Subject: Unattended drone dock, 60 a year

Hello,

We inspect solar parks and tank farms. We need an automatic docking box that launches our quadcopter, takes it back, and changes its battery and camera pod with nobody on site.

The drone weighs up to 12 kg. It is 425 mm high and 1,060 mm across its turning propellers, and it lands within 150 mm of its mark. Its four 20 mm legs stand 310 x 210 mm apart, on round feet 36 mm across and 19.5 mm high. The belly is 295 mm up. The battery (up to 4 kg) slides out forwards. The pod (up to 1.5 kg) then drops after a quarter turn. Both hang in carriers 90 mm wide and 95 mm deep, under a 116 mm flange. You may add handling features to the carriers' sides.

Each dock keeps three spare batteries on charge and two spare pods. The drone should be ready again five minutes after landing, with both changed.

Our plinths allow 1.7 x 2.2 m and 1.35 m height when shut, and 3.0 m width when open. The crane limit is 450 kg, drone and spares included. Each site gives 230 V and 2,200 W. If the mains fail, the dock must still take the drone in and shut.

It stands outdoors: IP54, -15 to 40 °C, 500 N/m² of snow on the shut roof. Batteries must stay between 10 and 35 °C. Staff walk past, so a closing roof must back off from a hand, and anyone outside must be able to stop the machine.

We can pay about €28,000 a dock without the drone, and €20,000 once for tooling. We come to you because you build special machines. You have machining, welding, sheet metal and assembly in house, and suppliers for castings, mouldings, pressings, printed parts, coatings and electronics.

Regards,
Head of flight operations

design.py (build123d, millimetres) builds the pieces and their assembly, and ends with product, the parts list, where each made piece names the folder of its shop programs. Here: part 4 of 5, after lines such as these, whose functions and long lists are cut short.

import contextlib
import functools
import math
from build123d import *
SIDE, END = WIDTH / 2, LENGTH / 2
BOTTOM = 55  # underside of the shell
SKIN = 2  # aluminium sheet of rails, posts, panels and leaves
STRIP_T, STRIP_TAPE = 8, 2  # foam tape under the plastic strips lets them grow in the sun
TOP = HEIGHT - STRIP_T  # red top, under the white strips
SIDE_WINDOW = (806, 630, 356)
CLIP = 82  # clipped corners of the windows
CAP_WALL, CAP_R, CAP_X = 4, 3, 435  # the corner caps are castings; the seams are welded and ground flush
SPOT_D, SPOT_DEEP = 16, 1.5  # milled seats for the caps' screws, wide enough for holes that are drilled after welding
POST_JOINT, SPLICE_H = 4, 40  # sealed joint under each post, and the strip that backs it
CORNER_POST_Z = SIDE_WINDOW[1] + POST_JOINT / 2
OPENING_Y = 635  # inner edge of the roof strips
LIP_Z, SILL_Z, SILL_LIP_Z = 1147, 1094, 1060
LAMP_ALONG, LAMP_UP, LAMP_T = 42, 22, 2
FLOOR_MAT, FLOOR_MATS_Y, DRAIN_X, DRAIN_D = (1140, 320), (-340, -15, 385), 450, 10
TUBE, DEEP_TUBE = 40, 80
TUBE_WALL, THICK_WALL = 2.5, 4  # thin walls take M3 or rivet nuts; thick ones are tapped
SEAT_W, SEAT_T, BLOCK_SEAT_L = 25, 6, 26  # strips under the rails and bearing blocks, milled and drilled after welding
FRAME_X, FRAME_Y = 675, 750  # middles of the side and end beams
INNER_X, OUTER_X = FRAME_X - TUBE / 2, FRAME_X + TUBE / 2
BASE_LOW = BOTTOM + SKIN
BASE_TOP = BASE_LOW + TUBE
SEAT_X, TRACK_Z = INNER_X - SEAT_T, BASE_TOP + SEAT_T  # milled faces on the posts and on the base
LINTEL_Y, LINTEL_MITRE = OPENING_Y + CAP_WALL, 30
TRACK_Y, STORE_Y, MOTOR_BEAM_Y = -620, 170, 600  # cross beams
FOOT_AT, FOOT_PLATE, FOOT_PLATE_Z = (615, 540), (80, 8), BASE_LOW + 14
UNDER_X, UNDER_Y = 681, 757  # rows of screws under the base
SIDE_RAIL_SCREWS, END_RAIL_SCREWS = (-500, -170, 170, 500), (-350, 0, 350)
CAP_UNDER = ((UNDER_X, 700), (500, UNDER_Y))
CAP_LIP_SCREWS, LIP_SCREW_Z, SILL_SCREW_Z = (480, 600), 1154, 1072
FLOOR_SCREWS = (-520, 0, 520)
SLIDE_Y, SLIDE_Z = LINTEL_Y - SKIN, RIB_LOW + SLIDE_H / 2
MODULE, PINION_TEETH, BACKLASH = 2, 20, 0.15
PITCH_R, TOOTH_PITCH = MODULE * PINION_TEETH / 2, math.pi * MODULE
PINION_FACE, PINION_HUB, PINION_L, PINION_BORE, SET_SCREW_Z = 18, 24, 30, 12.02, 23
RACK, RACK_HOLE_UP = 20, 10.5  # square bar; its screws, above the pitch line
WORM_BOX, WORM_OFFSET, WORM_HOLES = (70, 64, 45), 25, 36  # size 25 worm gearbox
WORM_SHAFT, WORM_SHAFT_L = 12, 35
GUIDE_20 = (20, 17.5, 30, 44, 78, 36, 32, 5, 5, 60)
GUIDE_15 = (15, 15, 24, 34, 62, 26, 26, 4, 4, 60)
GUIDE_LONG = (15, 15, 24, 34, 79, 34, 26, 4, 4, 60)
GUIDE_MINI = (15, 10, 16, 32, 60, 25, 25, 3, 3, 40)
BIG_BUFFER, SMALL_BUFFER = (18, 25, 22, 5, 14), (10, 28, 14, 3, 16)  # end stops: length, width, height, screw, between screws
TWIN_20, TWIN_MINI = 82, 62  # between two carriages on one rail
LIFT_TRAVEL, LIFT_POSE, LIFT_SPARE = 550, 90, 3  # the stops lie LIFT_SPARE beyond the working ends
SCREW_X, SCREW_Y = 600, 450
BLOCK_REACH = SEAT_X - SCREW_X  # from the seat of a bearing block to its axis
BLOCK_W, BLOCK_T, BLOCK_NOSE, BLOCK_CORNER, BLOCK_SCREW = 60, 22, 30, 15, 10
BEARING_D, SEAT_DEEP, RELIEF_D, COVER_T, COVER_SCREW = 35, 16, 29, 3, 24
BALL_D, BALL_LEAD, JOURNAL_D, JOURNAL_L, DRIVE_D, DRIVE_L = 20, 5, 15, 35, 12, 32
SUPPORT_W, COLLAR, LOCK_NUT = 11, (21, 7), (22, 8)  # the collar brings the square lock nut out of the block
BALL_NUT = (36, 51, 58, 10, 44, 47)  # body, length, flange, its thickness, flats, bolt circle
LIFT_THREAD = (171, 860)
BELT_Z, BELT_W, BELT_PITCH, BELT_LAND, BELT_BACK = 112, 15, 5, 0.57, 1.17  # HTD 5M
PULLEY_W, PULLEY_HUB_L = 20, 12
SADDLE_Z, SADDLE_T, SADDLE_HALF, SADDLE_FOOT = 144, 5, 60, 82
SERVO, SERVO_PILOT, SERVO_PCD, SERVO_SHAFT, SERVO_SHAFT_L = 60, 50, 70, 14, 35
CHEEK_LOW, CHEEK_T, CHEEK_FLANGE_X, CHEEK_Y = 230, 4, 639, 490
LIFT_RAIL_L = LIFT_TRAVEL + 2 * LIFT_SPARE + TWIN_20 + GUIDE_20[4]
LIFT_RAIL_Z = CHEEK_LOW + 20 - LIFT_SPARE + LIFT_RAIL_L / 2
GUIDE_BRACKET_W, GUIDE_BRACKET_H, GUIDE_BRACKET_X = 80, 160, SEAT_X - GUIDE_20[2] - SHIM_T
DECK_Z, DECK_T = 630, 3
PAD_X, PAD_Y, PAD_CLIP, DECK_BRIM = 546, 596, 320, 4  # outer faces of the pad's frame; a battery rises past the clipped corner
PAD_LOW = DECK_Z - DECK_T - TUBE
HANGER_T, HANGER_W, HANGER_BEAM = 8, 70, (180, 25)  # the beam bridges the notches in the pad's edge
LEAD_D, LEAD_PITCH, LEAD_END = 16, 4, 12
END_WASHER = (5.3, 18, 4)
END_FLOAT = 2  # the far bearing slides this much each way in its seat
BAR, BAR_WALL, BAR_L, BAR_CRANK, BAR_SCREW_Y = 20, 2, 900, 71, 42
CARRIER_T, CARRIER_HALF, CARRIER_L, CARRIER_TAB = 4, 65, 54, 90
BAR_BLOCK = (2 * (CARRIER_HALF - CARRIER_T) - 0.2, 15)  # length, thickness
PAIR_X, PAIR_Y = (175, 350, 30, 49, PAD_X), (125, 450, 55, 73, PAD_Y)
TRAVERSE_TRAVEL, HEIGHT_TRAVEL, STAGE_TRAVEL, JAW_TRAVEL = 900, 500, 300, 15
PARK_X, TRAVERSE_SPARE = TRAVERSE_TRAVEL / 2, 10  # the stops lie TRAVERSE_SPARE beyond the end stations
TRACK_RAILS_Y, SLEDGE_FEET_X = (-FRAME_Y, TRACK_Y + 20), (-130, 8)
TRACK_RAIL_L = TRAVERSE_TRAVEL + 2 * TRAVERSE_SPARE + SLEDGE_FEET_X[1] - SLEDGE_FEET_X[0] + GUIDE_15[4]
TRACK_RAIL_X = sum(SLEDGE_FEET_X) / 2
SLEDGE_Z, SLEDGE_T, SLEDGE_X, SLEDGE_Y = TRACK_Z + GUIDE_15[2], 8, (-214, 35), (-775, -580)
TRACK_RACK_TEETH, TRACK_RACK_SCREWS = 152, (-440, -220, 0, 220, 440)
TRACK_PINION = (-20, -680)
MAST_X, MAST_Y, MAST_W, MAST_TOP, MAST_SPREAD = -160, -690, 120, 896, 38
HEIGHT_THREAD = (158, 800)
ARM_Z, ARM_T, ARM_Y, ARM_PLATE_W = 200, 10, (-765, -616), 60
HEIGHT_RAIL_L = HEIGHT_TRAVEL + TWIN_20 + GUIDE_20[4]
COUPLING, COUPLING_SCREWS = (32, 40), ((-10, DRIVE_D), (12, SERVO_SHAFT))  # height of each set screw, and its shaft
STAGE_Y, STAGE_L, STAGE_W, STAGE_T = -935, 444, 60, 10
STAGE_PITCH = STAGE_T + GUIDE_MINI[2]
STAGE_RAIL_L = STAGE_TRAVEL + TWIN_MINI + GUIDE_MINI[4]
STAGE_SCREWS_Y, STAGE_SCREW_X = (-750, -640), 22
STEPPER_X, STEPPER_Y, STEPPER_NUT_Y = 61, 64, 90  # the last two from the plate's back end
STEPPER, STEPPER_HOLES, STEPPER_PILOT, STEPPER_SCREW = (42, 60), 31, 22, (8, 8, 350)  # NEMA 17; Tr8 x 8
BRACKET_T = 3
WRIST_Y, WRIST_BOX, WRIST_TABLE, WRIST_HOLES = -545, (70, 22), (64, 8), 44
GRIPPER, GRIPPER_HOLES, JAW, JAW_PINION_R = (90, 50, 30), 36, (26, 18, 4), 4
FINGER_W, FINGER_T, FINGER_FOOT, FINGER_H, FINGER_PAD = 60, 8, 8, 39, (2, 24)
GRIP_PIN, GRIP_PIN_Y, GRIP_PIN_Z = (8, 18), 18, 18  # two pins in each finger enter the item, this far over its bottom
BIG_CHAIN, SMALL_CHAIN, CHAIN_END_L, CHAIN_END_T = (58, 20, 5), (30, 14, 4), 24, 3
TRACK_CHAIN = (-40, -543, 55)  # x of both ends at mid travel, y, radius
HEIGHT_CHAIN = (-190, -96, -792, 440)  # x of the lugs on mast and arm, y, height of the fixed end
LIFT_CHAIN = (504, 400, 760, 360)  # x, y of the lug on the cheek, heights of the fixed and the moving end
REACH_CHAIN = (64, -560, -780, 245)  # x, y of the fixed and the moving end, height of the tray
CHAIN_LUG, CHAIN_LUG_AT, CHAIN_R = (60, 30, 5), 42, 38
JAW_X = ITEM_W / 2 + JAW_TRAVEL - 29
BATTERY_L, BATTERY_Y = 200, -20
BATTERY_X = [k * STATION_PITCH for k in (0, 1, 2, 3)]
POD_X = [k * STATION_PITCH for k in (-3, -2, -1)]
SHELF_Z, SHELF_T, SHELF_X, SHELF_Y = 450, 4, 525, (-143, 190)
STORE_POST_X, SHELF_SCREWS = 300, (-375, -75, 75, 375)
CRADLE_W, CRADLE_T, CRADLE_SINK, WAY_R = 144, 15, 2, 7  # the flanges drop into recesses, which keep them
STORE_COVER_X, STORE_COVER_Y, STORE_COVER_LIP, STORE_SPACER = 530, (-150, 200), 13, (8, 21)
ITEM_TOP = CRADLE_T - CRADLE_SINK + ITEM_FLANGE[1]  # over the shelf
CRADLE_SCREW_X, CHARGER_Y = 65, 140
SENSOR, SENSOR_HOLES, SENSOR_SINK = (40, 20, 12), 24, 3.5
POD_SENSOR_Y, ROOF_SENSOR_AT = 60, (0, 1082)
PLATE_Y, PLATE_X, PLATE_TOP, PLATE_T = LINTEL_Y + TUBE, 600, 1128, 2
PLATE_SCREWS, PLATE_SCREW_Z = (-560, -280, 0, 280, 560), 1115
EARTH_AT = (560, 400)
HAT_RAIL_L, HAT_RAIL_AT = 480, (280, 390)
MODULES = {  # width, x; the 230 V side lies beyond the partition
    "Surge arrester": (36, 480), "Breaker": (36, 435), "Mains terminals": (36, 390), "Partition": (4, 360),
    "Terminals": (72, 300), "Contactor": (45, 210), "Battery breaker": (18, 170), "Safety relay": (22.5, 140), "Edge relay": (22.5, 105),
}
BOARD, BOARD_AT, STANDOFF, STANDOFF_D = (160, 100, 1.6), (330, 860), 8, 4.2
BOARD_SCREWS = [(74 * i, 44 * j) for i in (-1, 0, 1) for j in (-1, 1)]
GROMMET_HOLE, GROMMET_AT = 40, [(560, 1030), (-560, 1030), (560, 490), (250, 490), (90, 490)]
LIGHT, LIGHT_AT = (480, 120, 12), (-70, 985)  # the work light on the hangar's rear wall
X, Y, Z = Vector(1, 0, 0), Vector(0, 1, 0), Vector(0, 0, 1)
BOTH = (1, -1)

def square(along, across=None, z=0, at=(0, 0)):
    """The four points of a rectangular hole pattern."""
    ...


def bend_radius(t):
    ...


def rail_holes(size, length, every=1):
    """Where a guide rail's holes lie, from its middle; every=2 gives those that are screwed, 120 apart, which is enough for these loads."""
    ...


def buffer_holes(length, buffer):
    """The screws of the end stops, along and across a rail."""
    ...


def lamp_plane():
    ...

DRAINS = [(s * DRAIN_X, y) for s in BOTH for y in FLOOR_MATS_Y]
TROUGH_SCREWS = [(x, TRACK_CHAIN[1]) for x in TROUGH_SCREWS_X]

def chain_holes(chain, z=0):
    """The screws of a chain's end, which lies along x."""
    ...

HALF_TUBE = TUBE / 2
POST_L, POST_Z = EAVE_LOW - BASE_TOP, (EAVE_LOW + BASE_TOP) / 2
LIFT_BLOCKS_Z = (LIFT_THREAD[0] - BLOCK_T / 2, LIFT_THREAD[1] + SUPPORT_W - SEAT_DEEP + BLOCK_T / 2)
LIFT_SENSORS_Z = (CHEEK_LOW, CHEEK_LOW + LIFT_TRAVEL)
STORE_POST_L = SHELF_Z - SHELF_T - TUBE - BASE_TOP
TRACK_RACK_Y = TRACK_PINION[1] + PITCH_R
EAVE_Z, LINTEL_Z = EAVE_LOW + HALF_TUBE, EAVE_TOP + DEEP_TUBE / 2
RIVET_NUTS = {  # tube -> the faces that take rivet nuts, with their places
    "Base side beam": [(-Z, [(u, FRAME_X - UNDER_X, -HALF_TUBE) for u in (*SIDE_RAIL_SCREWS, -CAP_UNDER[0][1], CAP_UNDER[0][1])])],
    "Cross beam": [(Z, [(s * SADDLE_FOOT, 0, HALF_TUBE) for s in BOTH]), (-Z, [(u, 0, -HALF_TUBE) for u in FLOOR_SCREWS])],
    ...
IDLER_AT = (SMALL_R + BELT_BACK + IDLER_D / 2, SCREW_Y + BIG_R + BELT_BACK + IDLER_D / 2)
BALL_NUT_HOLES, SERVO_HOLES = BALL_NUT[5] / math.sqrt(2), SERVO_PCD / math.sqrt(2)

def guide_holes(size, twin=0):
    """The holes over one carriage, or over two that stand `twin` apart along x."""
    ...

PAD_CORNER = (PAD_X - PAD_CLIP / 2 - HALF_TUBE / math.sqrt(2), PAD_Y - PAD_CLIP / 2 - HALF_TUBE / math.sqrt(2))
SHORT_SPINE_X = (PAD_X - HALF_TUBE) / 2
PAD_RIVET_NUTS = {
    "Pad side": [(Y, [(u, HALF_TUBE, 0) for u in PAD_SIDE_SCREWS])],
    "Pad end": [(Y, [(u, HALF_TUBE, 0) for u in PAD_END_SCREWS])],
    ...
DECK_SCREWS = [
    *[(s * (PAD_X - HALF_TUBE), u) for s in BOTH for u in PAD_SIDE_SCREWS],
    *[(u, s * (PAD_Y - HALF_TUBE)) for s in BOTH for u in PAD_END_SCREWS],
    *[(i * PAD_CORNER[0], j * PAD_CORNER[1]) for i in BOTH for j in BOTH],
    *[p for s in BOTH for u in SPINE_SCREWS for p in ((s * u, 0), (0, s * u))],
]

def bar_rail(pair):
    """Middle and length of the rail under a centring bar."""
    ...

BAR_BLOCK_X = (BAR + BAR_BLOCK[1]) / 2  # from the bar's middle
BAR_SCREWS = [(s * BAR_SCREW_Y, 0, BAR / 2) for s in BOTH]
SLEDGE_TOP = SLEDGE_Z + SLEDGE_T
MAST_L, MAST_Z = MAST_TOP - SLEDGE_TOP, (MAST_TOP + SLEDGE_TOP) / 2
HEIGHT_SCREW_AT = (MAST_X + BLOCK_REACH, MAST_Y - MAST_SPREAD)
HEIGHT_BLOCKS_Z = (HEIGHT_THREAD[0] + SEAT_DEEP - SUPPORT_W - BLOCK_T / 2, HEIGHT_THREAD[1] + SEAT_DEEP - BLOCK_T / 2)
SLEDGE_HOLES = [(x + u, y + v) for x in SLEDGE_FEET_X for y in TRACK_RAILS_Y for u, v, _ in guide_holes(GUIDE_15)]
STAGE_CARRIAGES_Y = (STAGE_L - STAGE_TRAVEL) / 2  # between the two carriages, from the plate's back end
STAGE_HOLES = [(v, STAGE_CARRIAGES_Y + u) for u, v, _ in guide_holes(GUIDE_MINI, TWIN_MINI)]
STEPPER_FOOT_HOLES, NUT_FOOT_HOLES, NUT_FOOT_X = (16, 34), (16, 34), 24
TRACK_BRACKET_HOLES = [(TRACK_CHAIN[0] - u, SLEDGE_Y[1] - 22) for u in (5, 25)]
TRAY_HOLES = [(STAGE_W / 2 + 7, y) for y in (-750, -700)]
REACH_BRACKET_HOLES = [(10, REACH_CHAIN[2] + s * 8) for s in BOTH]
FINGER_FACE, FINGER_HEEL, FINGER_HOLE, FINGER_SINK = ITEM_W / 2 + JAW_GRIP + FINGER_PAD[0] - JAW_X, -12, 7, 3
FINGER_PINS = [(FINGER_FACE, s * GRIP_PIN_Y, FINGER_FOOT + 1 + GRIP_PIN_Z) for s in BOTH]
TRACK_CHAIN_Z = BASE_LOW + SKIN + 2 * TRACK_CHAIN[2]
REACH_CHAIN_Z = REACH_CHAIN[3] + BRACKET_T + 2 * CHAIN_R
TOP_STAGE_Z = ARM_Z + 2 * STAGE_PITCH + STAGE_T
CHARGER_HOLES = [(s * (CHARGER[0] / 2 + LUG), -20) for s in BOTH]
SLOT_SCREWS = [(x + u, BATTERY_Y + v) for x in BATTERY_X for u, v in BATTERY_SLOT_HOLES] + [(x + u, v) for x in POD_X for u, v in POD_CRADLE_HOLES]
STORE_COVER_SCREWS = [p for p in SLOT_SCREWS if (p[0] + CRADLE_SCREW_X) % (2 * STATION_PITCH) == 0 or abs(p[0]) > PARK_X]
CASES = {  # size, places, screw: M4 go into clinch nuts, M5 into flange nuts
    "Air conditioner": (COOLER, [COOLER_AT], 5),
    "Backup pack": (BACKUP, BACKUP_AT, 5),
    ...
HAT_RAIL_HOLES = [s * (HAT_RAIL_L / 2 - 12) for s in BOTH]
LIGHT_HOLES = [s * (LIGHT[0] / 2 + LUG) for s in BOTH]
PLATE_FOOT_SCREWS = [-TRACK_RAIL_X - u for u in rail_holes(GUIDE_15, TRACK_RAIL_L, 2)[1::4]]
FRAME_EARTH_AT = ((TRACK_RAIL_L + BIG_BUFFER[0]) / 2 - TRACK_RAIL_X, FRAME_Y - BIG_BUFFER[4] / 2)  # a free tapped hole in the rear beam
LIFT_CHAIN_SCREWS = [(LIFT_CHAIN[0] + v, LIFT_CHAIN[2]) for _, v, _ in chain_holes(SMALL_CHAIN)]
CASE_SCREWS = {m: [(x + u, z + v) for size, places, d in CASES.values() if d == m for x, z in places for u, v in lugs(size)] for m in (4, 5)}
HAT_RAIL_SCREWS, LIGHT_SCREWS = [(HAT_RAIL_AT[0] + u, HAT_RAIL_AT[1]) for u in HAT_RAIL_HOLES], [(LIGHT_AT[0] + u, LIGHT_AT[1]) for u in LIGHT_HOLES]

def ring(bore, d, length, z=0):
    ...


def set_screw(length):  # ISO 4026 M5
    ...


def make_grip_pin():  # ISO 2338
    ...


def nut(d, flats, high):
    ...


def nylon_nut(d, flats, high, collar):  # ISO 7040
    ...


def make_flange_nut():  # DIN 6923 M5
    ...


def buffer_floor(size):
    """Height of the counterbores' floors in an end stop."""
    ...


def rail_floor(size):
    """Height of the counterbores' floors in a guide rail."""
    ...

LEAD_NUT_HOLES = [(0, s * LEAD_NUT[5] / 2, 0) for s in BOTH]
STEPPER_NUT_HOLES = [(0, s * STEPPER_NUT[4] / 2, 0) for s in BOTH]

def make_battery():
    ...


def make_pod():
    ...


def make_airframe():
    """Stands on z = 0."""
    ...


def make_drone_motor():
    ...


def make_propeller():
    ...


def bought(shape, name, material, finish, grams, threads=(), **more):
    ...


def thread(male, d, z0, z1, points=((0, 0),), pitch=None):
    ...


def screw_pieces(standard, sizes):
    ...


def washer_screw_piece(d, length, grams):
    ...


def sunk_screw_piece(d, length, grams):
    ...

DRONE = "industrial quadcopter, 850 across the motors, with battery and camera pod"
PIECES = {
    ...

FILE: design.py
    "Gland nut": bought(lambda: nut(20, 26, 6), "gland lock nut M20 x 1.5", "PA6", "light grey plastic", 3, thread(False, 20, 0, 6, pitch=1.5)),
    "Stored battery": bought(make_battery, "drone battery 12S 16 Ah in its carrier, with protection and thermistor", "PC", "dark grey plastic", 3400, prop=True),
    "Stored pod": bought(make_pod, "payload pod in its carrier with an aluminium flange", "PC", "light grey plastic", 1100, prop=True),
    "Drone airframe": bought(make_airframe, DRONE, "PC", "#23272e plastic", 3800, prop=True),
    "Drone motor": bought(make_drone_motor, DRONE, "aluminium", "#8c2436 paint", 280, prop=True),
    "Drone propeller": bought(make_propeller, DRONE, "PA6", "#e8e8f0 plastic", 50, prop=True),
    "Drone battery": bought(make_battery, DRONE, "PC", "dark grey plastic", 3400, prop=True),
    "Drone pod": bought(make_pod, DRONE, "PC", "light grey plastic", 1100, prop=True),
    # Set screws, and all screws that have no lock nut, go in with medium thread locker.
    **screw_pieces("ISO4762", [(3, 8), (3, 10), (3, 12), (3, 14), (3, 16), (3, 30), (4, 8), (4, 10), (4, 12), (4, 16), (4, 20), (5, 10), (5, 12), (5, 14), (5, 16), (5, 20), (5, 25), (6, 20), (6, 25)]),
    **screw_pieces("ISO7380", [(4, 45), (5, 12), (5, 16), (5, 25)]),
    **{f"Sunk screw M{d}x{n}": sunk_screw_piece(d, n, grams) for d, n, grams in ((4, 8, 1), (5, 16, 2.7))},
    **{f"Washer screw M{d}x{n}": washer_screw_piece(d, n, grams) for d, n, grams in ((3, 14, 1.3), (5, 10, 3.2), (5, 12, 3.5), (5, 16, 4))},
    "Set screw M5x8": (lambda: set_screw(8), {"bought": "ISO4026 M5x8"}),
    "Grip pin": (make_grip_pin, {"bought": f"ISO2338 {GRIP_PIN[0]}x{GRIP_PIN[1]}"}),
    "Cover spacer": bought(lambda: ring(4.3, *STORE_SPACER), "spacer sleeve 4.3 x 8 x 21", "aluminium", "aluminium", 2),
    "End washer": bought(lambda: ring(*END_WASHER), "shaft end washer for M5, 18 x 4", "steel C45", "zinc steel", 7),
    "Flange nut": bought(make_flange_nut, "toothed flange nut M5, stainless", "stainless steel", "stainless steel", 2, thread(False, 5, 0, 5)),
    "Nylon nut M6": (lambda: nylon_nut(6, 10, 5.2, 1.8), {"bought": "ISO7040 M6", "finish": "stainless steel"}),
    "Nylon nut M8": (lambda: nylon_nut(8, 13, 6.8, 2.4), {"bought": "ISO7040 M8", "finish": "stainless steel"}),
    "Nut M12": (lambda: nut(12, 18, 10.8), {"bought": "ISO4032 M12", "finish": "stainless steel"}),
}


# ======== Layout: every copy with its place and its body, in the order of assembly
PLACES, BODIES = {name: [] for name in PIECES}, {"frame": []}
JOINS, JOINTS, COUPLES, STOPS, DRIVES, ORDER, EARTHS, CHAINS = [], [], [], [], [], [], {}, {}
BENCHES = [ORDER]
HERE, HALF_TURN = Location(), Rot(0, 0, 180)
TURNS = (HERE, HALF_TURN)
BUTTON, LONG_BUTTON = "Button screw M5x12", "Button screw M5x16"


def at(origin, z=Z, x=None):
    return Plane(origin=Vector(origin), z_dir=z, **({} if x is None else {"x_dir": x})).location


def spot(place, point=(0, 0, 0)):
    return [round(v, 3) for v in (place * Pos(*point)).position]


def way_of(place, way=Z):
    return [round(a - b, 4) for a, b in zip((place * Pos(*way)).position, place.position)]


def copy(name, place, body="frame"):
    PLACES[name].append(place)
    BODIES.setdefault(body, []).append(f"{name}-{len(PLACES[name])}")
    return BODIES[body][-1]


def step(copies, way, travel=100, then=()):
    """`then`: further moves, where the way out of the dock isn't straight."""
    path = {"path": [list(move) for move in (Vector(way) * travel, *then) if move.length]}
    BENCHES[-1].append({"put": list(copies), **(path if then else {"from": list(way), "travel": travel})})
    return list(copies)


def put(name, place, way=Z, body="frame", travel=100):
    """One copy, which comes in along `way` of its own frame."""
    return step([copy(name, place, body)], way_of(place, way), travel)[0]


def put_all(name, places, way=Z, body="frame", travel=100, then=()):
    return step([copy(name, place, body) for place in places], way_of(places[0], way), travel, then)


def fasten(name, place, points, way=Z, body="frame", travel=None, then=()):
    """Screws, nuts or buffers on points of a piece, turned in from `way`."""
    length = name.rpartition("x")[2]
    travel = travel or (int(length) + 5 if length.isdigit() else 20)
    return put_all(name, [place * at(p, way) for p in points], Z, body, travel, [Vector(way_of(place, move)) for move in then])


def join(kind, *pairs):
    JOINS.extend([a, b, kind] for a, b in pairs)


@contextlib.contextmanager
def bench(name, way, travel, *then):
    """What is put inside is built aside, and then goes in as one."""
    BENCHES.append([])
    yield
    steps = BENCHES.pop()
    BENCHES[-1].append({"group": name, "steps": steps})
    step(["@" + name], way, travel, then)


def joint(name, on, place, way=Z, span=None, kind="slide", **more):
    JOINTS.append({"name": name, "type": kind, "on": on, "moves": name, "at": spot(place), "axis": way_of(place, way), **({"range": list(span)} if span else {}), **more})


def couple(follows, drive, between, **how):
    COUPLES.append({"follows": follows, "drive": drive, "between": list(between), **how})


def drive(name, by, rated, peak, speed, brake=False):
    DRIVES.append({"joint": name, "by": list(by), "rated": rated, "peak": peak, "speed": speed, "brake": brake})


def lay_guide(name, size, length, seat, body, runner, offsets, stop):
    """A rail with its carriages, its screws and a stop at each end."""
    parts = [copy(f"{name} rail", seat, body)] + [copy(f"{name} carriage", seat * Pos(u, 0), runner) for u in offsets]
    step(parts, way_of(seat), 40)
    screw, points = {GUIDE_MINI: "Cap screw M3x10", GUIDE_LONG: "Cap screw M4x16", GUIDE_15: "Cap screw M4x20", GUIDE_20: "Cap screw M5x20"}[size], [(u, 0, rail_floor(size)) for u in rail_holes(size, length, 2)]
    covered = [p for p in points if any(abs(p[0] - u) <= size[4] / 2 + 5 for u in offsets)]
    fasten(screw, seat, [p for p in points if p not in covered], Z, body)
    if covered:  # the carriages are pushed along for these
        fasten(screw, seat, covered, Z, body)
        BENCHES[-1][-1]["aside"] = dict.fromkeys(parts[1:], way_of(seat, X * -math.copysign(offsets[-1] - offsets[0] + size[4] + 20, sum(offsets))))
    buffer_, name = (SMALL_BUFFER, "Small buffer") if stop == "small" else (BIG_BUFFER, "Buffer")
    stops = put_all(name, [seat * Pos(s * (length + buffer_[0]) / 2, 0) for s in (-1, 1)], Z, body, 30)
    fasten({3: "Cap screw M3x16", 5: "Cap screw M5x25"}[buffer_[3]], seat, [(u, v, buffer_floor(buffer_)) for u, v, _ in buffer_holes(length, buffer_)], Z, body, 40)
    return parts[1:], stops


def lay_chain_end(chain, size, place, body, screw, nuts_at=None):
    """The fixed end comes first."""
    put("Chain end" if size is BIG_CHAIN else "Small chain end", place, body=body, travel=20)
    fasten(screw, place, chain_holes(size, CHAIN_END_T), Z, body)
    if nuts_at:
        fasten("Flange nut", place, chain_holes(size, nuts_at), -Z, body, 10)
    CHAINS.setdefault(chain, [size]).append((body, place))


def ends(name, span, carriages, buffers):
    STOPS.extend({"joint": name, "at": span[k], "between": [carriages[-k], buffers[k]]} for k in (0, 1))


def set_rivet_nuts(table, body):
    """After welding and coating. They are set by pulling, for which "crimp" stands"""
    for name, seats in table.items():
        for k, place in enumerate(PLACES[name], 1):
            for face, points in seats:
                join("crimp", *[(sleeve, f"{name}-{k}") for sleeve in fasten("Flush rivet nut", place, points, face, body)])


LIFT_SEATS = [turn * at((SEAT_X, 0, LIFT_RAIL_Z), -X, Z) for turn in TURNS]
TRACK_SEATS = [Pos(TRACK_RAIL_X, y, TRACK_Z) for y in TRACK_RAILS_Y]


def lay_frame():
    """The seats are stitch welded, 30 in every 120. After welding they are milled, and all holes are drilled, in one set-up."""
    low, corners = BASE_LOW + HALF_TUBE, [(i, j) for i in BOTH for j in BOTH]
    right = put("Base side beam", at((FRAME_X, 0, low), Z, Y))
    track = put("Track beam", Pos(0, TRACK_Y, low))
    cross = [put("Cross beam", Pos(0, y, low)) for y in (STORE_Y, MOTOR_BEAM_Y)]
    outer = [put("Base end beam", turn * Pos(0, -FRAME_Y, low)) for turn in TURNS]
    sides = {1: right, -1: put("Base side beam", at((-FRAME_X, 0, low), Z, -Y))}
    join("weld", *[(a, b) for a in sides.values() for b in [track] + cross + outer])
    join("weld", *[(put("Track seat", seat), beam) for seat, beam in zip(TRACK_SEATS, (outer[0], track))])
    for i, j in corners:
        plate = put("Foot plate", Pos(i * FOOT_AT[0], j * FOOT_AT[1], FOOT_PLATE_Z))
        join("weld", (plate, sides[i]), (plate, cross[1] if j > 0 else track))
    eaves = []
    for i, turn, seat in zip(BOTH, TURNS, LIFT_SEATS):
        posts = [put(name, turn * at((FRAME_X, y, POST_Z), -X, Z), X) for name, y in (("Screw post", -SCREW_Y), ("Guide post", 0), ("Screw post", SCREW_Y))]
        join("weld", (put("Lift seat", seat, travel=20), posts[1]))
        join("weld", *[(put("Block seat", turn * at((SEAT_X, s * SCREW_Y, z), -X, Z), travel=20), posts[1 + s]) for s in BOTH for z in LIFT_BLOCKS_Z])
        eaves.append(put("Eave beam", turn * at((FRAME_X, 0, EAVE_Z), Z, Y)))
        join("weld", *[(post, beam) for post in posts for beam in (sides[i], eaves[-1])])
    posts = [put("Store post", at((s * STORE_POST_X, STORE_Y, BASE_TOP + STORE_POST_L / 2), Y, Z), X) for s in BOTH]
    beam = put("Store beam", Pos(0, STORE_Y, SHELF_Z - SHELF_T - HALF_TUBE))
    join("weld", *[(post, b) for post in posts for b in (cross[0], beam)])
    for turn in TURNS:
        lintel = put("Lintel", turn * Pos(0, LINTEL_Y + HALF_TUBE, LINTEL_Z))
        join("weld", *[(lintel, eave) for eave in eaves])
    set_rivet_nuts(RIVET_NUTS, "frame")
    for k, turn in enumerate(TURNS, 1):
        join("crimp", *[(sleeve, f"Lintel-{k}") for sleeve in fasten("Lip rivet nut", turn, [(x, LINTEL_Y, LIP_SCREW_Z) for x in END_RAIL_SCREWS], -Y)])
    floor = put("Floor", Pos(0, 0, BOTTOM), -Z)
    fasten(BUTTON, HERE, [(x, y, BOTTOM) for x in FLOOR_SCREWS for y in (TRACK_Y, STORE_Y, MOTOR_BEAM_Y)], -Z)
    join("press", *[(plug, floor) for plug in put_all("Drain plug", [Pos(*p, BOTTOM) for p in DRAINS], -Z, travel=15)])
    join("glue", *[(mat, floor) for mat in put_all("Floor insulation", [Pos(0, y, BASE_LOW) for y in FLOOR_MATS_Y], travel=60)])
    feet = [(i * FOOT_AT[0], j * FOOT_AT[1]) for i, j in corners]
    put_all("Levelling foot", [Pos(*p) for p in feet], -Z, travel=120)
    put_all("Nut M12", [Pos(*p, FOOT_PLATE_Z) for p in feet], Z, travel=40)


def lay_sensor(name, place, screw):
    put(name, place, travel=20)
    fasten(screw, place, [(s * SENSOR_HOLES / 2, 0, SENSOR[2] - SENSOR_SINK) for s in BOTH])


def lay_store():
    shelf = Pos(0, 0, SHELF_Z)
    put("Shelf", shelf)
    fasten("Cap screw M5x16", shelf, [(x, STORE_Y, 0) for x in SHELF_SCREWS])
    slots = put_all("Battery slot", [shelf * Pos(x, BATTERY_Y) for x in BATTERY_X])
    put_all("Charger", [shelf * Pos(x, CHARGER_Y) for x in BATTERY_X])
    fasten("Cap screw M4x8", shelf, [(x + u, CHARGER_Y + v, 2) for x in BATTERY_X for u, v in CHARGER_HOLES])
    cradles = put_all("Pod cradle", [shelf * Pos(x, 0) for x in POD_X])
    fasten("Cap screw M4x20", shelf, [(*p, CRADLE_T) for p in SLOT_SCREWS if p not in STORE_COVER_SCREWS])
    for x in POD_X:
        lay_sensor("Edge sensor", shelf * Pos(x, POD_SENSOR_Y, CRADLE_T), "Cap screw M3x30")
    cover = shelf * Pos(0, 0, CRADLE_T + STORE_SPACER[1])
    put_all("Cover spacer", [shelf * Pos(*p, CRADLE_T) for p in STORE_COVER_SCREWS], travel=20)
    put("Store cover", cover)
    fasten("Button screw M4x45", cover, [(*p, SKIN) for p in STORE_COVER_SCREWS])
    lifted_out = lambda name, x, y: step([copy(name, shelf * Pos(x, y, ITEM_TOP))], Z, CRADLE_SINK + 0.3, [-Y * 260])[0]
    for x, slot in list(zip(BATTERY_X, slots))[1:]:  # one slot and one cradle wait for what the drone brings
        join("rests", (lifted_out("Stored battery", x, BATTERY_Y), slot))
    for x, cradle in list(zip(POD_X, cradles))[:-1]:
        join("rests", (lifted_out("Stored pod", x, 0), cradle))


def meshed(rack_place, centre, side, teeth_on):
    """The pinion's place under a rack: its axis through `centre`, its hub toward side x the rack's y."""
    u, y, _ = (rack_place.inverse() * Pos(*centre)).position
    turn = u % TOOTH_PITCH / PITCH_R + (teeth_on + 0.5) * 2 * math.pi / PINION_TEETH
    return rack_place * at((u, y, -PITCH_R), Y * side, Z * math.cos(turn) - X * math.sin(turn))


def lay_pinion_drive(name, face, pinion, plate_t, screw, body, spinner):
    """A worm gear motor on its plate, with the pinion on the flat of its shaft."""
    motor, shaft = step([copy(f"{name} motor", face, body), copy(f"{name} output", pinion * at((0, 0, WORM_SHAFT_L), -Z, X), spinner)], way_of(face, -Z), 50)
    fasten(screw, face, square(WORM_HOLES, z=plate_t), Z, body)
    wheel = put("Pinion", pinion, -Z, spinner, 40)
    fasten("Set screw M5x8", pinion, [(WORM_SHAFT / 2 + 7, 0, SET_SCREW_Z)], X, spinner)
    joint(spinner, body, pinion, kind="hinge")
    return motor, shaft, wheel


def lay_ball_screw(name, place, nut_place, body, spinner, rider):
    screw, nut_ = step([copy(f"{name} screw", place, spinner), copy(f"{name} nut", nut_place, rider)], Z)
    joint(spinner, body, place, kind="hinge")
    couple(spinner, rider, (screw, nut_), ratio=-360 / BALL_LEAD * way_of(place)[2], unit=True)
    return screw


def lay_thrust_bearing(place, block_place, body, spinner, screw):
    """Cover, bearing, block, collar and lock nut go onto the fixed end of a ball screw."""
    hanging = way_of(place)[2] < 0
    cover = block_place * Pos(0, 0, BLOCK_T)
    first, last = (("Bearing block", block_place), ("Bearing cover", cover))[:: 1 if hanging else -1]
    parts = [step([copy(*first, body)], way_of(place, -Z), 100)[0]]
    rings = step([copy("Thrust bearing inner ring", place * Pos(0, 0, -SEAT_DEEP), spinner), copy("Thrust bearing outer ring", place * Pos(0, 0, -SEAT_DEEP), body)], way_of(place, -Z), 80)
    parts += step([copy(*last, body)], way_of(place, -Z), 100)
    fasten("Cap screw M4x12", cover, [(0, s * COVER_SCREW, COVER_T) for s in BOTH], Z, body)
    put("Collar", place * Pos(0, 0, -SEAT_DEEP - COLLAR[1]), -Z, spinner, 60)
    put("Lock nut", place * Pos(0, 0, -SEAT_DEEP - COLLAR[1] - LOCK_NUT[1]), -Z, spinner, 60)
    join("press", (rings[0], screw), (rings[1], parts[0 if hanging else 1]))


def lay_end_bearing(place, block_place, body, spinner, screw):
    """`place` is the screw's far shoulder, z away from the thread. The outer ring lies on the floor of its seat."""
    rings = step([copy("Support bearing inner ring", place, spinner), copy("Support bearing outer ring", place, body)], way_of(place), 30)
    housing = step([copy("Bearing block", block_place, body)], way_of(place), 30)[0]
    join("press", (rings[0], screw), (rings[1], housing))


def block_screws(block_place, body, wall=TUBE_WALL):
    fasten("Cap screw M6x25", block_place, [(BLOCK_REACH + SEAT_T + wall, s * BLOCK_SCREW, BLOCK_T / 2) for s in BOTH], X, body, 58)


def lay_reach():
    """The telescope with the wrist and the gripper, on the arm."""
    carrier_body, bodies = "height", ("lower reach", "upper reach")
    plates = [Pos(PARK_X, STAGE_Y, ARM_Z + k * STAGE_PITCH) for k in range(3)]
    put("Base stage", plates[0], body=carrier_body)
    fasten("Cap screw M5x20", plates[0], [(s * STAGE_SCREW_X, y - STAGE_Y, STAGE_T) for s in BOTH for y in STAGE_SCREWS_Y], Z, carrier_body)
    for k, (body, side) in enumerate(zip(bodies, BOTH)):
        below, above, spinner = plates[k], plates[k + 1], body + " screw"
        seat = below * at((0, STAGE_L / 2, STAGE_T), Z, Y)
        carriages, buffers = lay_guide("Reach", GUIDE_MINI, STAGE_RAIL_L, seat, carrier_body, body, [STAGE_CARRIAGES_Y - STAGE_L / 2 + s * TWIN_MINI / 2 for s in (-1, 1)], "small")
        bracket = below * at((side * STAGE_W / 2, STEPPER_Y, STAGE_T / 2), Z * side, X * side)
        put("Stepper bracket", bracket, X, carrier_body, 20)
        fasten("Cap screw M4x10", bracket, [(BRACKET_T, u, 0) for u in STEPPER_FOOT_HOLES], X, carrier_body)
        face = below * at((side * STEPPER_X, STEPPER_Y, STAGE_T / 2), Y, Z)
        motor, screw = step([copy("Reach motor", face, carrier_body), copy("Reach screw", face, spinner)], -Y, 380)
        fasten("Cap screw M3x8", face, square(STEPPER_HOLES, z=BRACKET_T), Z, carrier_body)
        flange = face * Pos(0, 0, STEPPER_NUT_Y - STEPPER_Y)
        nut_ = put("Reach nut", flange, Z, body, 350)
        if k == 0:
            put("Middle stage", above, body=body, travel=30)
        else:
            with bench("top stage", Z, 30):
                put("Top stage", above, body=body)
                wrist = above * Pos(0, WRIST_Y - STAGE_Y, STAGE_T)
                turner = step([copy("Wrist housing", wrist, body), copy("Wrist table", wrist * Pos(0, 0, WRIST_BOX[1]), "pod lock")], Z, 30)
                fasten("Cap screw M4x16", wrist, square(WRIST_HOLES, z=-STAGE_T), -Z, body)
        fasten("Washer screw M3x14", above, [(x, y, STAGE_T) for x, y in STAGE_HOLES], Z, body)
        lug = above * Pos(side * STEPPER_X, STEPPER_NUT_Y, STAGE_T)
        put("Nut bracket right" if side > 0 else "Nut bracket left", lug, Z, body, 40)
        fasten("Cap screw M4x10", lug, [(side * (NUT_FOOT_X - STEPPER_X), u, BRACKET_T) for u in NUT_FOOT_HOLES], Z, body)
        fasten("Cap screw M3x8", flange, [(x, y, BRACKET_T) for x, y, _ in STEPPER_NUT_HOLES], Z, body)
        joint(body, carrier_body, seat, X, (0, STAGE_TRAVEL))
        ends(body, (0, STAGE_TRAVEL), carriages, buffers)
        joint(spinner, carrier_body, face, kind="hinge")
        couple(spinner, body, (screw, nut_), ratio=-360 / STEPPER_SCREW[1], unit=True)
        drive(body, (motor, screw), 150, 200, 75)
        carrier_body = body
    x, fixed, moving, tray = REACH_CHAIN
    put("Chain tray", Pos(PARK_X, 0, ARM_Z - ARM_T), X, "height", 70)
    fasten("Cap screw M4x16", Pos(PARK_X, 0, ARM_Z), [(*p, 0) for p in TRAY_HOLES], Z, "height", 70)
    lay_chain_end("reach", SMALL_CHAIN, at((PARK_X + x, fixed, tray + BRACKET_T), Z, -Y), "height", "Cap screw M4x8")
    put("Reach chain bracket", Pos(PARK_X, moving, TOP_STAGE_Z), body=carrier_body, travel=30)
    fasten("Cap screw M4x10", Pos(PARK_X, 0, TOP_STAGE_Z), [(*p, BRACKET_T) for p in REACH_BRACKET_HOLES], Z, carrier_body)
    lay_chain_end("reach", SMALL_CHAIN, at((PARK_X + x, moving, REACH_CHAIN_Z), Z, -Y), carrier_body, "Cap screw M4x8")
    base = wrist * Pos(0, 0, WRIST_BOX[1] + WRIST_TABLE[1])
    jaws = [base * turn * Pos(JAW_X, 0, GRIPPER[2]) for turn in TURNS]
    names = ("right jaw", "left jaw")
    housing, pinion, *racks = step([copy("Gripper body", base, "pod lock"), copy("Gripper pinion", base, "jaw pinion")] + [copy("Gripper jaw", jaw, name) for jaw, name in zip(jaws, names)], Z, 30)
    fasten("Cap screw M4x16", base, square(GRIPPER_HOLES, z=10), Z, "pod lock")
    for jaw, name in zip(jaws, names):
        seat = jaw * Pos(0, 0, JAW[2])
        with bench(name + " finger", Z, 30):
            finger = put("Finger", seat, body=name)
            join("press", *[(pin, finger) for pin in fasten("Grip pin", seat, [(x + FINGER_T, y, z) for x, y, z in FINGER_PINS], -X, name)])
            join("glue", (put("Finger pad", seat * at((FINGER_FACE, 0, FINGER_PINS[0][2]), -X, Z), body=name, travel=15), finger))
        fasten("Cap screw M3x10", seat, [(s * FINGER_HOLE, 0, FINGER_FOOT - FINGER_SINK) for s in BOTH], Z, name)
        joint(name, "pod lock", jaw, -X, (0, JAW_TRAVEL))
    joint("pod lock", carrier_body, base, span=(0, 90), kind="hinge")
    drive("pod lock", turner, 2, 3, 45)
    joint("jaw pinion", "pod lock", base, kind="hinge")
    couple("jaw pinion", "right jaw", (pinion, racks[0]), ratio=math.degrees(1 / JAW_PINION_R), unit=True)
    couple("left jaw", "jaw pinion", (racks[1], pinion), ratio=math.radians(JAW_PINION_R), unit=True)
    drive("right jaw", (housing, pinion), 100, 120, 20)


def lay_changer():
    offsets = [PARK_X + x - TRACK_RAIL_X for x in SLEDGE_FEET_X]
    for seat in TRACK_SEATS:
        carriages, buffers = lay_guide("Track", GUIDE_15, TRACK_RAIL_L, seat, "frame", "traverse", offsets, "big")
    span = (-TRAVERSE_TRAVEL - TRAVERSE_SPARE, TRAVERSE_SPARE)
    joint("traverse", "frame", seat, X, span)
    ends("traverse", span, carriages, buffers)
    put("Chain trough", Pos(0, TRACK_CHAIN[1], BASE_LOW))
    fasten(BUTTON, HERE, [(*p, BASE_LOW + SKIN) for p in TROUGH_SCREWS])
    fasten("Flange nut", HERE, [(*p, BOTTOM) for p in TROUGH_SCREWS], -Z)
    lay_chain_end("traverse", BIG_CHAIN, at((*TRACK_CHAIN[:2], BASE_LOW + SKIN), Z, -X), "frame", LONG_BUTTON, -2 * SKIN)
    rack_place = at((TRACK_PINION[0], TRACK_RACK_Y, BASE_TOP + RACK / 2), Y, X)
    rack_ = put("Track rack", rack_place, -Y, travel=30)
    fasten("Cap screw M5x25", rack_place, [(u, -RACK / 2, RACK_HOLE_UP) for u in TRACK_RACK_SCREWS], -Y)
    park = Pos(PARK_X, 0)
    seat = park * at((MAST_X, MAST_Y + MAST_SPREAD, ARM_Z + HEIGHT_RAIL_L / 2), X, Z)
    lug_y = HEIGHT_CHAIN[2] + CHAIN_LUG_AT
    lugs_ = [park * at((HEIGHT_CHAIN[0], lug_y, HEIGHT_CHAIN[3]), X, Z), park * at((HEIGHT_CHAIN[1], lug_y, ARM_Z + CHAIN_LUG[1] / 2), -X, -Z)]
    with bench("sledge", Z, 150):
        sledge = put("Sledge", park * Pos(0, MAST_Y, SLEDGE_TOP), body="traverse")
        mast = put("Mast", park * at((MAST_X - SEAT_T - HALF_TUBE, MAST_Y, MAST_Z), X, Z), X, "traverse")
        motor_seat = park * Pos(*HEIGHT_SCREW_AT, MAST_TOP + SLEDGE_T)
        join("weld", (sledge, mast), (mast, put("Motor seat", motor_seat, body="traverse")))
        strips = [put("Block seat", park * at((MAST_X, HEIGHT_SCREW_AT[1], z), X, Z), body="traverse", travel=20) for z in HEIGHT_BLOCKS_Z]
        join("weld", *[(piece, mast) for piece in (*strips, put("Height seat", seat, body="traverse", travel=20), put("Mast lug", lugs_[0], Y, "traverse", 20))])
        pinion = meshed(rack_place, (PARK_X + TRACK_PINION[0], TRACK_PINION[1], SLEDGE_TOP - WORM_SHAFT_L), -1, 5)
        motor, shaft, wheel = lay_pinion_drive("Traverse", park * at((*TRACK_PINION, SLEDGE_TOP), -Z, -Y), pinion, SLEDGE_T, "Cap screw M5x16", "traverse", "traverse pinion")
    fasten("Cap screw M4x12", park, [(x, y, SLEDGE_TOP) for x, y in SLEDGE_HOLES], Z, "traverse")
    with bench("chain bracket", Z, 40):
        put("Track chain bracket", park * Pos(0, 0, SLEDGE_TOP), body="traverse")
        lay_chain_end("traverse", BIG_CHAIN, park * at((*TRACK_CHAIN[:2], TRACK_CHAIN_Z), Z, -X), "traverse", BUTTON, -BRACKET_T)
    fasten("Cap screw M5x10", park, [(*p, SLEDGE_TOP + BRACKET_T) for p in TRACK_BRACKET_HOLES], Z, "traverse")
    lay_chain_end("height", SMALL_CHAIN, lugs_[0] * Pos(0, CHAIN_LUG_AT) * HALF_TURN, "traverse", "Cap screw M4x8")
    couple("traverse pinion", "traverse", (wheel, rack_), ratio=math.degrees(1 / PITCH_R))
    drive("traverse", (motor, shaft), 100, 250, 250)

    middle = (TWIN_20 + GUIDE_20[4] - HEIGHT_RAIL_L) / 2
    carriages, buffers = lay_guide("Height", GUIDE_20, HEIGHT_RAIL_L, seat, "traverse", "height", [middle - TWIN_20 / 2, middle + TWIN_20 / 2], "big")
    joint("height", "traverse", seat, X, (0, HEIGHT_TRAVEL))
    ends("height", (0, HEIGHT_TRAVEL), carriages, buffers)
    upright = seat * Pos(middle, 0, GUIDE_20[2])
    axis = park * Pos(*HEIGHT_SCREW_AT)
    shoulder = axis * at((0, 0, HEIGHT_THREAD[1]), -Z, X)
    blocks = [axis * at((0, 0, z - BLOCK_T / 2), Z, -X) for z in HEIGHT_BLOCKS_Z]
    with bench("arm", X, 15, -Y * 300):
        screw = lay_ball_screw("Height", shoulder, axis * Pos(0, 0, ARM_Z - ARM_T), "traverse", "height screw", "height")
        with bench("arm weldment", Z, 720):
            arm = put("Arm", park * Pos(0, MAST_Y, ARM_Z), body="height")
            join("weld", (arm, put("Arm upright", upright, X, "height")), (arm, put("Mast lug", lugs_[1], -X, "height", 20)))
            lay_chain_end("height", SMALL_CHAIN, lugs_[1] * Pos(0, CHAIN_LUG_AT), "height", "Cap screw M4x8")
        fasten("Cap screw M6x20", axis, square(BALL_NUT_HOLES, z=ARM_Z - ARM_T - BALL_NUT[3]), -Z, "height")
        lay_thrust_bearing(shoulder, blocks[1], "traverse", "height screw", screw)
        lay_end_bearing(axis * at((0, 0, HEIGHT_THREAD[0]), -Z, X), blocks[0], "traverse", "height screw", screw)
        coupling = axis * Pos(0, 0, HEIGHT_THREAD[1] + JOURNAL_L + DRIVE_L - 2)
        put("Coupling", coupling, body="height screw", travel=30)
    for place in blocks:
        block_screws(place, "traverse", THICK_WALL)
    fasten("Washer screw M5x16", upright, [(x, y, ARM_T) for x, y, _ in guide_holes(GUIDE_20, TWIN_20)], Z, "height")
    flange = motor_seat * at((0, 0, 0), -Z, X)
    motor = step([copy("Height motor", flange, "traverse"), copy("Height motor shaft", flange, "height screw")], Z, 45)
    fasten("Cap screw M5x16", flange, square(SERVO_HOLES, z=-8), -Z, "traverse")
    fasten("Set screw M5x8", coupling, [(d / 2 + 7, 0, z) for z, d in COUPLING_SCREWS], X, "height screw")
    drive("height", motor, 200, 700, 100, brake=True)
    lay_reach()


LIFT_AXES = [at((i * SCREW_X, j * SCREW_Y, 0), Z, X * i) for i in BOTH for j in BOTH]
RAISED = Pos(0, 0, LIFT_POSE)
DOWN, UP = -LIFT_POSE, LIFT_TRAVEL - LIFT_POSE
LIFT_SPAN = (DOWN - LIFT_SPARE, UP + LIFT_SPARE)
GRUB_Z = (PULLEY_W + PULLEY_HUB_L) / 2


def lay_lift():
    screws, wheels = [], []
    for k, axis in enumerate(LIFT_AXES, 1):
        spinner, shoulder, block_place = f"lift screw {k}", axis * Pos(0, 0, LIFT_THREAD[0]), axis * Pos(0, 0, LIFT_THREAD[0] - BLOCK_T)
        with bench(spinner, way_of(axis, -X), 30):
            screws.append(lay_ball_screw("Lift", shoulder, axis * RAISED * Pos(0, 0, CHEEK_LOW), "frame", spinner, "lift"))
            lay_thrust_bearing(shoulder, block_place, "frame", spinner, screws[-1])
            wheels.append(put("Screw pulley", axis * Pos(0, 0, BELT_Z), -Z, spinner, 40))
            fasten("Set screw M5x8", axis, [(DRIVE_D / 2 + 7, 0, BELT_Z + GRUB_Z)], X, spinner)
        block_screws(block_place, "frame")
    saddle = Pos(0, MOTOR_BEAM_Y, SADDLE_Z)
    with bench("lift motor", Z, 60):
        put("Motor saddle", saddle)
        flange = saddle * at((0, 0, 0), -Z, X)
        motor = step([copy("Lift motor", flange), copy("Lift motor shaft", flange * Rot(0, 0, 90), "lift motor")], Z, 45)
        fasten("Cap screw M5x16", flange, square(SERVO_HOLES, z=-8), -Z)
        hub = at((0, MOTOR_BEAM_Y, BELT_Z), Z, -Y)
        wheel = put("Motor pulley", hub, -Z, "lift motor", 40)
        fasten("Set screw M5x8", hub, [(SERVO_SHAFT / 2 + 7, 0, GRUB_Z)], X, "lift motor")
        idlers = []
        for s, name in zip(BOTH, ("right idler", "left idler")):
            place = Pos(s * IDLER_AT[0], IDLER_AT[1], BELT_Z)
            idlers.append((name, step([copy("Idler stud", place), copy("Idler roller", place, name)], -Z, 25)[1]))
            put("Nylon nut M8", place * Pos(0, 0, SADDLE_Z - BELT_Z), travel=20)
            joint(name, "frame", place, kind="hinge")
    fasten("Cap screw M5x16", saddle, [(s * SADDLE_FOOT, 0, BASE_TOP + SADDLE_T - SADDLE_Z) for s in BOTH])
    belt = copy("Lift belt", Pos(0, 0, BELT_Z))
    ORDER.append({"put": [belt], "in_place": "wound"})  # an endless belt, slipped up over the pulleys with the idlers drawn back
    joint("lift motor", "frame", hub, kind="hinge")
    couple("lift motor", "lift screw 1", (wheel, wheels[0]), belt=belt)
    for name, roller in idlers:
        couple(name, "lift screw 1", (roller, wheels[0]), belt=belt, crossed=True)
    drive("lift", motor, 1000, 3000, 50, brake=True)
    middle = LIFT_POSE - LIFT_TRAVEL / 2
    for seat in LIFT_SEATS:
        carriages, buffers = lay_guide("Lift", GUIDE_20, LIFT_RAIL_L, seat, "frame", "lift", [middle - TWIN_20 / 2, middle + TWIN_20 / 2], "big")
    joint("lift", "frame", Pos(0, 0, LIFT_RAIL_Z + middle), Z, LIFT_SPAN)
    ends("lift", LIFT_SPAN, carriages, buffers)
    for z in LIFT_SENSORS_Z:
        lay_sensor("Face sensor", at((INNER_X, SCREW_Y, z), -X, Y), "Cap screw M3x12")
    return screws


def lay_pad_frame():
    """Welded in a jig that holds the cheeks by the ball nuts' openings."""
    level = RAISED * Pos(0, 0, PAD_LOW + HALF_TUBE)
    edge = lambda name, x, y, out: put(name, level * at((x, y, 0), -out, Z.cross(-out)), Y, "lift")
    long = put("Long spine", level * Rot(0, 0, 90), body="lift")
    ends_ = {s: edge("Pad end", 0, s * (PAD_Y - HALF_TUBE), Y * s) for s in BOTH}
    join("weld", *[(long, end) for end in ends_.values()])
    for i, turn in zip(BOTH, TURNS):
        short = put("Short spine", turn * level * Pos(SHORT_SPINE_X, 0), body="lift")
        side = edge("Pad side", i * (PAD_X - HALF_TUBE), 0, X * i)
        join("weld", (short, long), (short, side))
        for j in BOTH:
            corner = edge("Pad corner", i * PAD_CORNER[0], j * PAD_CORNER[1], Vector(i, j, 0).normalized())
            join("weld", (corner, side), (corner, ends_[j]))
        for name, pair, out, tube_ in (("Short hanger", PAIR_X, X * i, side), ("Long hanger", PAIR_Y, Y * i, ends_[i])):
            join("weld", (put(name, RAISED * at(out * (pair[4] - TUBE) + Z * (PAD_LOW - pair[3]), out, Z.cross(out)), -Y, "lift"), tube_))
        cheek = put("Lift cheek", turn * RAISED * Pos(PAD_X, 0, CHEEK_LOW), X, "lift")
        join("weld", (cheek, side), (cheek, put("Guide bracket", turn * GUIDE_BRACKET, -Z, "lift")))
        if i > 0:
            join("weld", (cheek, put("Cheek lug", CHEEK_LUG, Y, "lift", 20)))


GUIDE_BRACKET = at((GUIDE_BRACKET_X, 0, LIFT_RAIL_Z + LIFT_POSE - LIFT_TRAVEL / 2), -X, Z)
CHEEK_LUG = RAISED * at((PAD_X, LIFT_CHAIN[1], LIFT_CHAIN[3]), Y, -Z)
PAIRS = (("Cross", PAIR_X, HERE, "Low carrier", ("right bar", "left bar")), ("Lengthwise", PAIR_Y, Rot(0, 0, 90), "High carrier", ("rear bar", "front bar")))

def lay_bar_guides(name, pair, heading, _, bars):
    middle, length = bar_rail(pair)
    for turn, bar in zip(TURNS, bars):
        seat = RAISED * heading * turn * at((middle, 0, PAD_LOW), -Z, X)
        carriages, buffers = lay_guide(name, GUIDE_LONG, length, seat, "lift", bar, [pair[0] - BAR_CRANK - middle], "small")
        joint(bar, "lift", seat, X, (0, pair[1]))
        ends(bar, (0, pair[1]), carriages, buffers)


def lay_centring(name, pair, heading, carrier_name, bars):
    closed, _, _, drop, face = pair
    centre, spinner = closed - BAR_CRANK, f"{name.lower()} screw"
    frames = [RAISED * heading * turn for turn in TURNS]
    for side, bar in zip(frames, bars):
        place = side * Pos(centre, 0, PAD_LOW - GUIDE_LONG[2])
        put(carrier_name, place, -Z, bar, 150)
        fasten("Sunk screw M4x8", place, [(x, y, -CARRIER_T) for x, y, _ in guide_holes(GUIDE_LONG)], -Z, bar)
    axis = frames[0] * at((0, 0, PAD_LOW - drop), X, Z)
    flanges = [side * at((centre - CARRIER_L / 2 - bend_radius(CARRIER_T), 0, PAD_LOW - drop), -X, Z) for side in frames]
    screw, *nuts = step([copy(f"{name} screw", axis, spinner)] + [copy(f"{name} nut", p, bar) for p, bar in zip(flanges, bars)], -Z, 60)
    for flange, bar in zip(flanges, bars):
        fasten("Cap screw M4x10", flange, [(x, y, CARRIER_T) for x, y, _ in LEAD_NUT_HOLES], Z, bar)
    driven, idle = [side * at((face - TUBE + HANGER_T, 0, PAD_LOW - drop), -X, Z) for side in frames]
    motor = step([copy("Centring motor", driven * (HALF_TURN if pair is PAIR_X else HERE), "lift"), copy("Centring output", driven, spinner)], way_of(driven, -Z), 60)
    seat = idle * Rot(180, 0, 0)
    rings = step([copy(f"End bearing {side} ring", seat * Pos(0, 0, END_FLOAT), body) for side, body in (("inner", spinner), ("outer", "lift"))], way_of(seat), 20)
    put("End washer", driven * at((0, 0, -WORM_BOX[2]), -Z), body=spinner, travel=10)
    fasten("Cap screw M5x16", driven, [(0, 0, -WORM_BOX[2] - END_WASHER[2])], -Z, spinner)
    join("press", (rings[0], screw))
    put("Bearing flange", seat, Z, "lift", 20)
    for place in (driven, idle):
        fasten("Cap screw M5x16", place, square(WORM_HOLES, z=HANGER_T), Z, "lift")
    joint(spinner, "lift", axis, kind="hinge")
    couple(spinner, bars[0], (screw, nuts[0]), ratio=-360 / LEAD_PITCH, unit=True)
    couple(bars[1], spinner, (nuts[1], screw), ratio=-LEAD_PITCH / 360, unit=True)
    drive(bars[0], motor, 100, 300, 40)


def lay_pad(screws):
    with bench("pad", Z, 950):
        lay_pad_frame()
        set_rivet_nuts(PAD_RIVET_NUTS, "lift")
        for lay in (lay_bar_guides, lay_centring):
            for pair in PAIRS:
                lay(*pair)
        deck = put("Deck", RAISED * Pos(0, 0, DECK_Z), body="lift")
        fasten("Sunk screw M5x16", RAISED, [(x, y, DECK_Z) for x, y in DECK_SCREWS], Z, "lift")
        for _, pair, heading, _, bars in PAIRS:
            for turn, bar in zip(TURNS, bars):
                place = RAISED * heading * turn * at((pair[0], 0, DECK_Z + pair[2]), X, Y)
                with bench(bar, Z, 60):
                    tube_ = put("Centring bar", place, body=bar)
                    join("crimp", *[(sleeve, tube_) for sleeve in fasten("Flush rivet nut", place, BAR_SCREWS, Z, bar)])
                    put("Bar block", place * Pos(0, 0, BAR_BLOCK_X), body=bar, travel=20)
                    fasten("Button screw M5x25", place * Pos(0, 0, BAR_BLOCK[1]), BAR_SCREWS, Z, bar)
                for s in BOTH:
                    fasten("Cap screw M5x12", place, [(s * CARRIER_HALF, 0, BAR_BLOCK_X)], X * s, bar)
    for turn in TURNS:
        put("Guide shim", turn * GUIDE_BRACKET, X, "lift", GUIDE_BRACKET_H)
        fasten("Washer screw M5x12", turn * GUIDE_BRACKET, [(x, y, CHEEK_T) for x, y, _ in guide_holes(GUIDE_20, TWIN_20)], Z, "lift")
    for k, (axis, screw) in enumerate(zip(LIFT_AXES, screws), 1):
        fasten("Cap screw M6x25", axis * RAISED, square(BALL_NUT_HOLES, z=CHEEK_LOW + CHEEK_T), Z, "lift")
        fasten("Nylon nut M6", axis * RAISED, square(BALL_NUT_HOLES, z=CHEEK_LOW - BALL_NUT[3]), -Z, "lift", 15)
        block_place = axis * at((0, 0, LIFT_BLOCKS_Z[1] + BLOCK_T / 2), -Z, X)
        lay_end_bearing(axis * Pos(0, 0, LIFT_THREAD[1]), block_place, "frame", f"lift screw {k}", screw)
        block_screws(block_place, "frame")
    return deck


def on_plate(x, z, out=0):
    return at((x, PLATE_Y + PLATE_T + out, z), Y, -X)


def lay_earth(name, place, fastener="Flange nut"):
    """A ring terminal on bare metal."""
    put("Earth terminal", place, travel=15)
    fasten(fastener, place, [(0, 0, 1)])
    EARTHS[name] = place


def lay_electrics():
    plate = Pos(0, PLATE_Y, BASE_TOP)
    with bench("equipment plate", Y, 120):
        sheet = put("Equipment plate", plate, Y)
        clinched = fasten("Clinch nut", HERE, [(x, PLATE_Y, z) for x, z in CASE_SCREWS[4] + HAT_RAIL_SCREWS], -Y)
        clinched += fasten("Clinch nut", HERE, [(x, PLATE_Y + PLATE_T, z) for x, z in LIGHT_SCREWS + LIFT_CHAIN_SCREWS], Y)
        clinched += put_all("Standoff", [on_plate(*BOARD_AT, -PLATE_T) * Pos(u, v) for u, v in BOARD_SCREWS], -Z, travel=20)
        join("press", *[(insert, sheet) for insert in clinched])
    fasten("Cap screw M4x8", plate, [(x, FRAME_Y - PLATE_Y, PLATE_T) for x in PLATE_FOOT_SCREWS])
    fasten(BUTTON, plate, [(x, PLATE_T, PLATE_SCREW_Z - BASE_TOP) for x in PLATE_SCREWS], Y)
    join("snap", *[(grommet, sheet) for grommet in put_all("Grommet", [on_plate(x, z, -PLATE_T) for x, z in GROMMET_AT], travel=15)])
    for name, (_, places, _) in CASES.items():
        put_all(name, [on_plate(*p) for p in places])
    for d, screw in ((4, "Cap screw M4x8"), (5, BUTTON)):
        fasten(screw, HERE, [(x, PLATE_Y + PLATE_T + 2, z) for x, z in CASE_SCREWS[d]], Y)
    fasten("Flange nut", HERE, [(x, PLATE_Y, z) for x, z in CASE_SCREWS[5]], -Y, travel=12)
    fasten("Cap screw M5x12", on_plate(*EARTH_AT), [(0, 0, -PLATE_T)], -Z)
    lay_earth("Plate", on_plate(*EARTH_AT))
    lay_earth("Frame", Pos(*FRAME_EARTH_AT, BASE_TOP) * HALF_TURN, "Cap screw M5x10")
    rail = put("Hat rail", on_plate(*HAT_RAIL_AT))
    fasten("Cap screw M4x8", on_plate(*HAT_RAIL_AT), [(u, 0, 1) for u in HAT_RAIL_HOLES])
    for name, (_, x) in MODULES.items():
        join("snap", (put(name, on_plate(x, HAT_RAIL_AT[1]), travel=30), rail))
    put("Controller board", on_plate(*BOARD_AT, STANDOFF), travel=30)
    fasten("Cap screw M3x8", on_plate(*BOARD_AT, STANDOFF), [(u, v, BOARD[2]) for u, v in BOARD_SCREWS])
    light = at((LIGHT_AT[0], PLATE_Y, LIGHT_AT[1]), -Y, X)
    put("Work light", light, travel=30)
    fasten("Cap screw M4x8", light, [(u, 0, 2) for u in LIGHT_HOLES])
    lay_chain_end("lift", SMALL_CHAIN, at((LIFT_CHAIN[0], PLATE_Y, LIFT_CHAIN[2]), -Y, -Z), "frame", "Cap screw M4x8")
    lay_chain_end("lift", SMALL_CHAIN, CHEEK_LUG * Pos(0, CHAIN_LUG_AT), "lift", "Cap screw M4x8")


def lamp_place(side):
    lamp, flip = lamp_plane(), lambda v: Vector(side * v.X, v.Y, v.Z)
    return at(flip(lamp.origin + Vector(SIDE, END, TOP)), flip(lamp.z_dir), flip(lamp.x_dir) * side)


def lay_ring(level, z, end_z, side_z):
    """Four caps and four rails, dressed to a jig and welded together."""
    rails = "Top" if level == "Upper" else "Low"
    caps = [put(f"{level} cap {hand}", turn * Pos(s * SIDE, END, z), X * s) for turn in TURNS for s, hand in zip(BOTH, ("right", "left"))]
    for k, turn in enumerate(TURNS):
        end, side = put(f"{rails} end rail", turn * Pos(0, END, end_z), Y), put(f"{rails} side rail", turn * Pos(SIDE, 0, side_z), X)
        join("weld", (end, caps[2 * k]), (end, caps[2 * k + 1]), (side, caps[2 * k]), (side, caps[3 - 2 * k]))
    return caps


def lay_shell():
    """The red frame is two weldments, skirt and hood, each ground flush, drilled and coated as one. A sealed joint under the posts takes up their growth."""
    corners = lambda z: [turn * Pos(0, 0, z) * Rot(0, 90 - 90 * s, 0) * Pos(SIDE, END) for turn in TURNS for s in BOTH]
    joint_z = SIDE_WINDOW[1] - SIDE_WINDOW[2] + CLIP
    with bench("skirt", -Z, 400):
        lower = lay_ring("Lower", BOTTOM, BOTTOM, BOTTOM)
        join("weld", *zip(put_all("Post splice", corners(joint_z), travel=40), lower))
    for turn in TURNS:
        fasten(LONG_BUTTON, turn, [(s * x, y, BASE_LOW - CAP_WALL + SPOT_DEEP) for s in BOTH for x, y in CAP_UNDER], -Z)
        fasten(BUTTON, turn, [(x, UNDER_Y, BOTTOM) for x in END_RAIL_SCREWS] + [(UNDER_X, y, BOTTOM) for y in SIDE_RAIL_SCREWS], -Z)
    with bench("hood", Z, 850):
        upper = lay_ring("Upper", TOP, TOP, SILL_Z)
        posts = put_all("Corner post", corners(CORNER_POST_Z), -Z)
        join("weld", *zip(posts, upper))
    beads = [copy("Post sealant", place) for place in corners(joint_z + POST_JOINT / 2)]
    ORDER.append({"put": beads, "in_place": "poured"})
    join("glue", *zip(beads, posts), *zip(beads, lower))
    for k, turn in enumerate(TURNS):
        fasten(LONG_BUTTON, turn, [(x, OPENING_Y, LIP_SCREW_Z) for x in END_RAIL_SCREWS] + [(s * x, OPENING_Y + SPOT_DEEP, LIP_SCREW_Z) for s in BOTH for x in CAP_LIP_SCREWS], -Y)
        fasten(BUTTON, turn, [(INNER_X - SKIN, y, SILL_SCREW_Z) for y in SIDE_RAIL_SCREWS], -X)
        for s, cap in zip(BOTH, upper[2 * k :]):
            lamp = turn * lamp_place(s)
            with bench(f"lamp {len(PLACES['Lamp lens']) + 1}", way_of(lamp), 20):
                lens = put("Lamp lens", lamp)
                join("glue", (lens, cap), (lens, put("Signal lamp", lamp * Pos(0, 0, -LAMP_T), -Z)))
        tape, strip = put("Strip tape", turn * Pos(0, OPENING_Y, TOP)), put("Roof strip", turn * Pos(0, OPENING_Y, TOP + STRIP_TAPE))
        join("glue", (strip, tape), *[(piece, f"Top end rail-{k + 1}") for piece in (tape, put("Wiper seal", turn * Pos(0, OPENING_Y, TOP), -Y, travel=20))])
        put("End gutter", turn * Pos(0, LINTEL_Y, SLIDE_Z), -Y, travel=50)
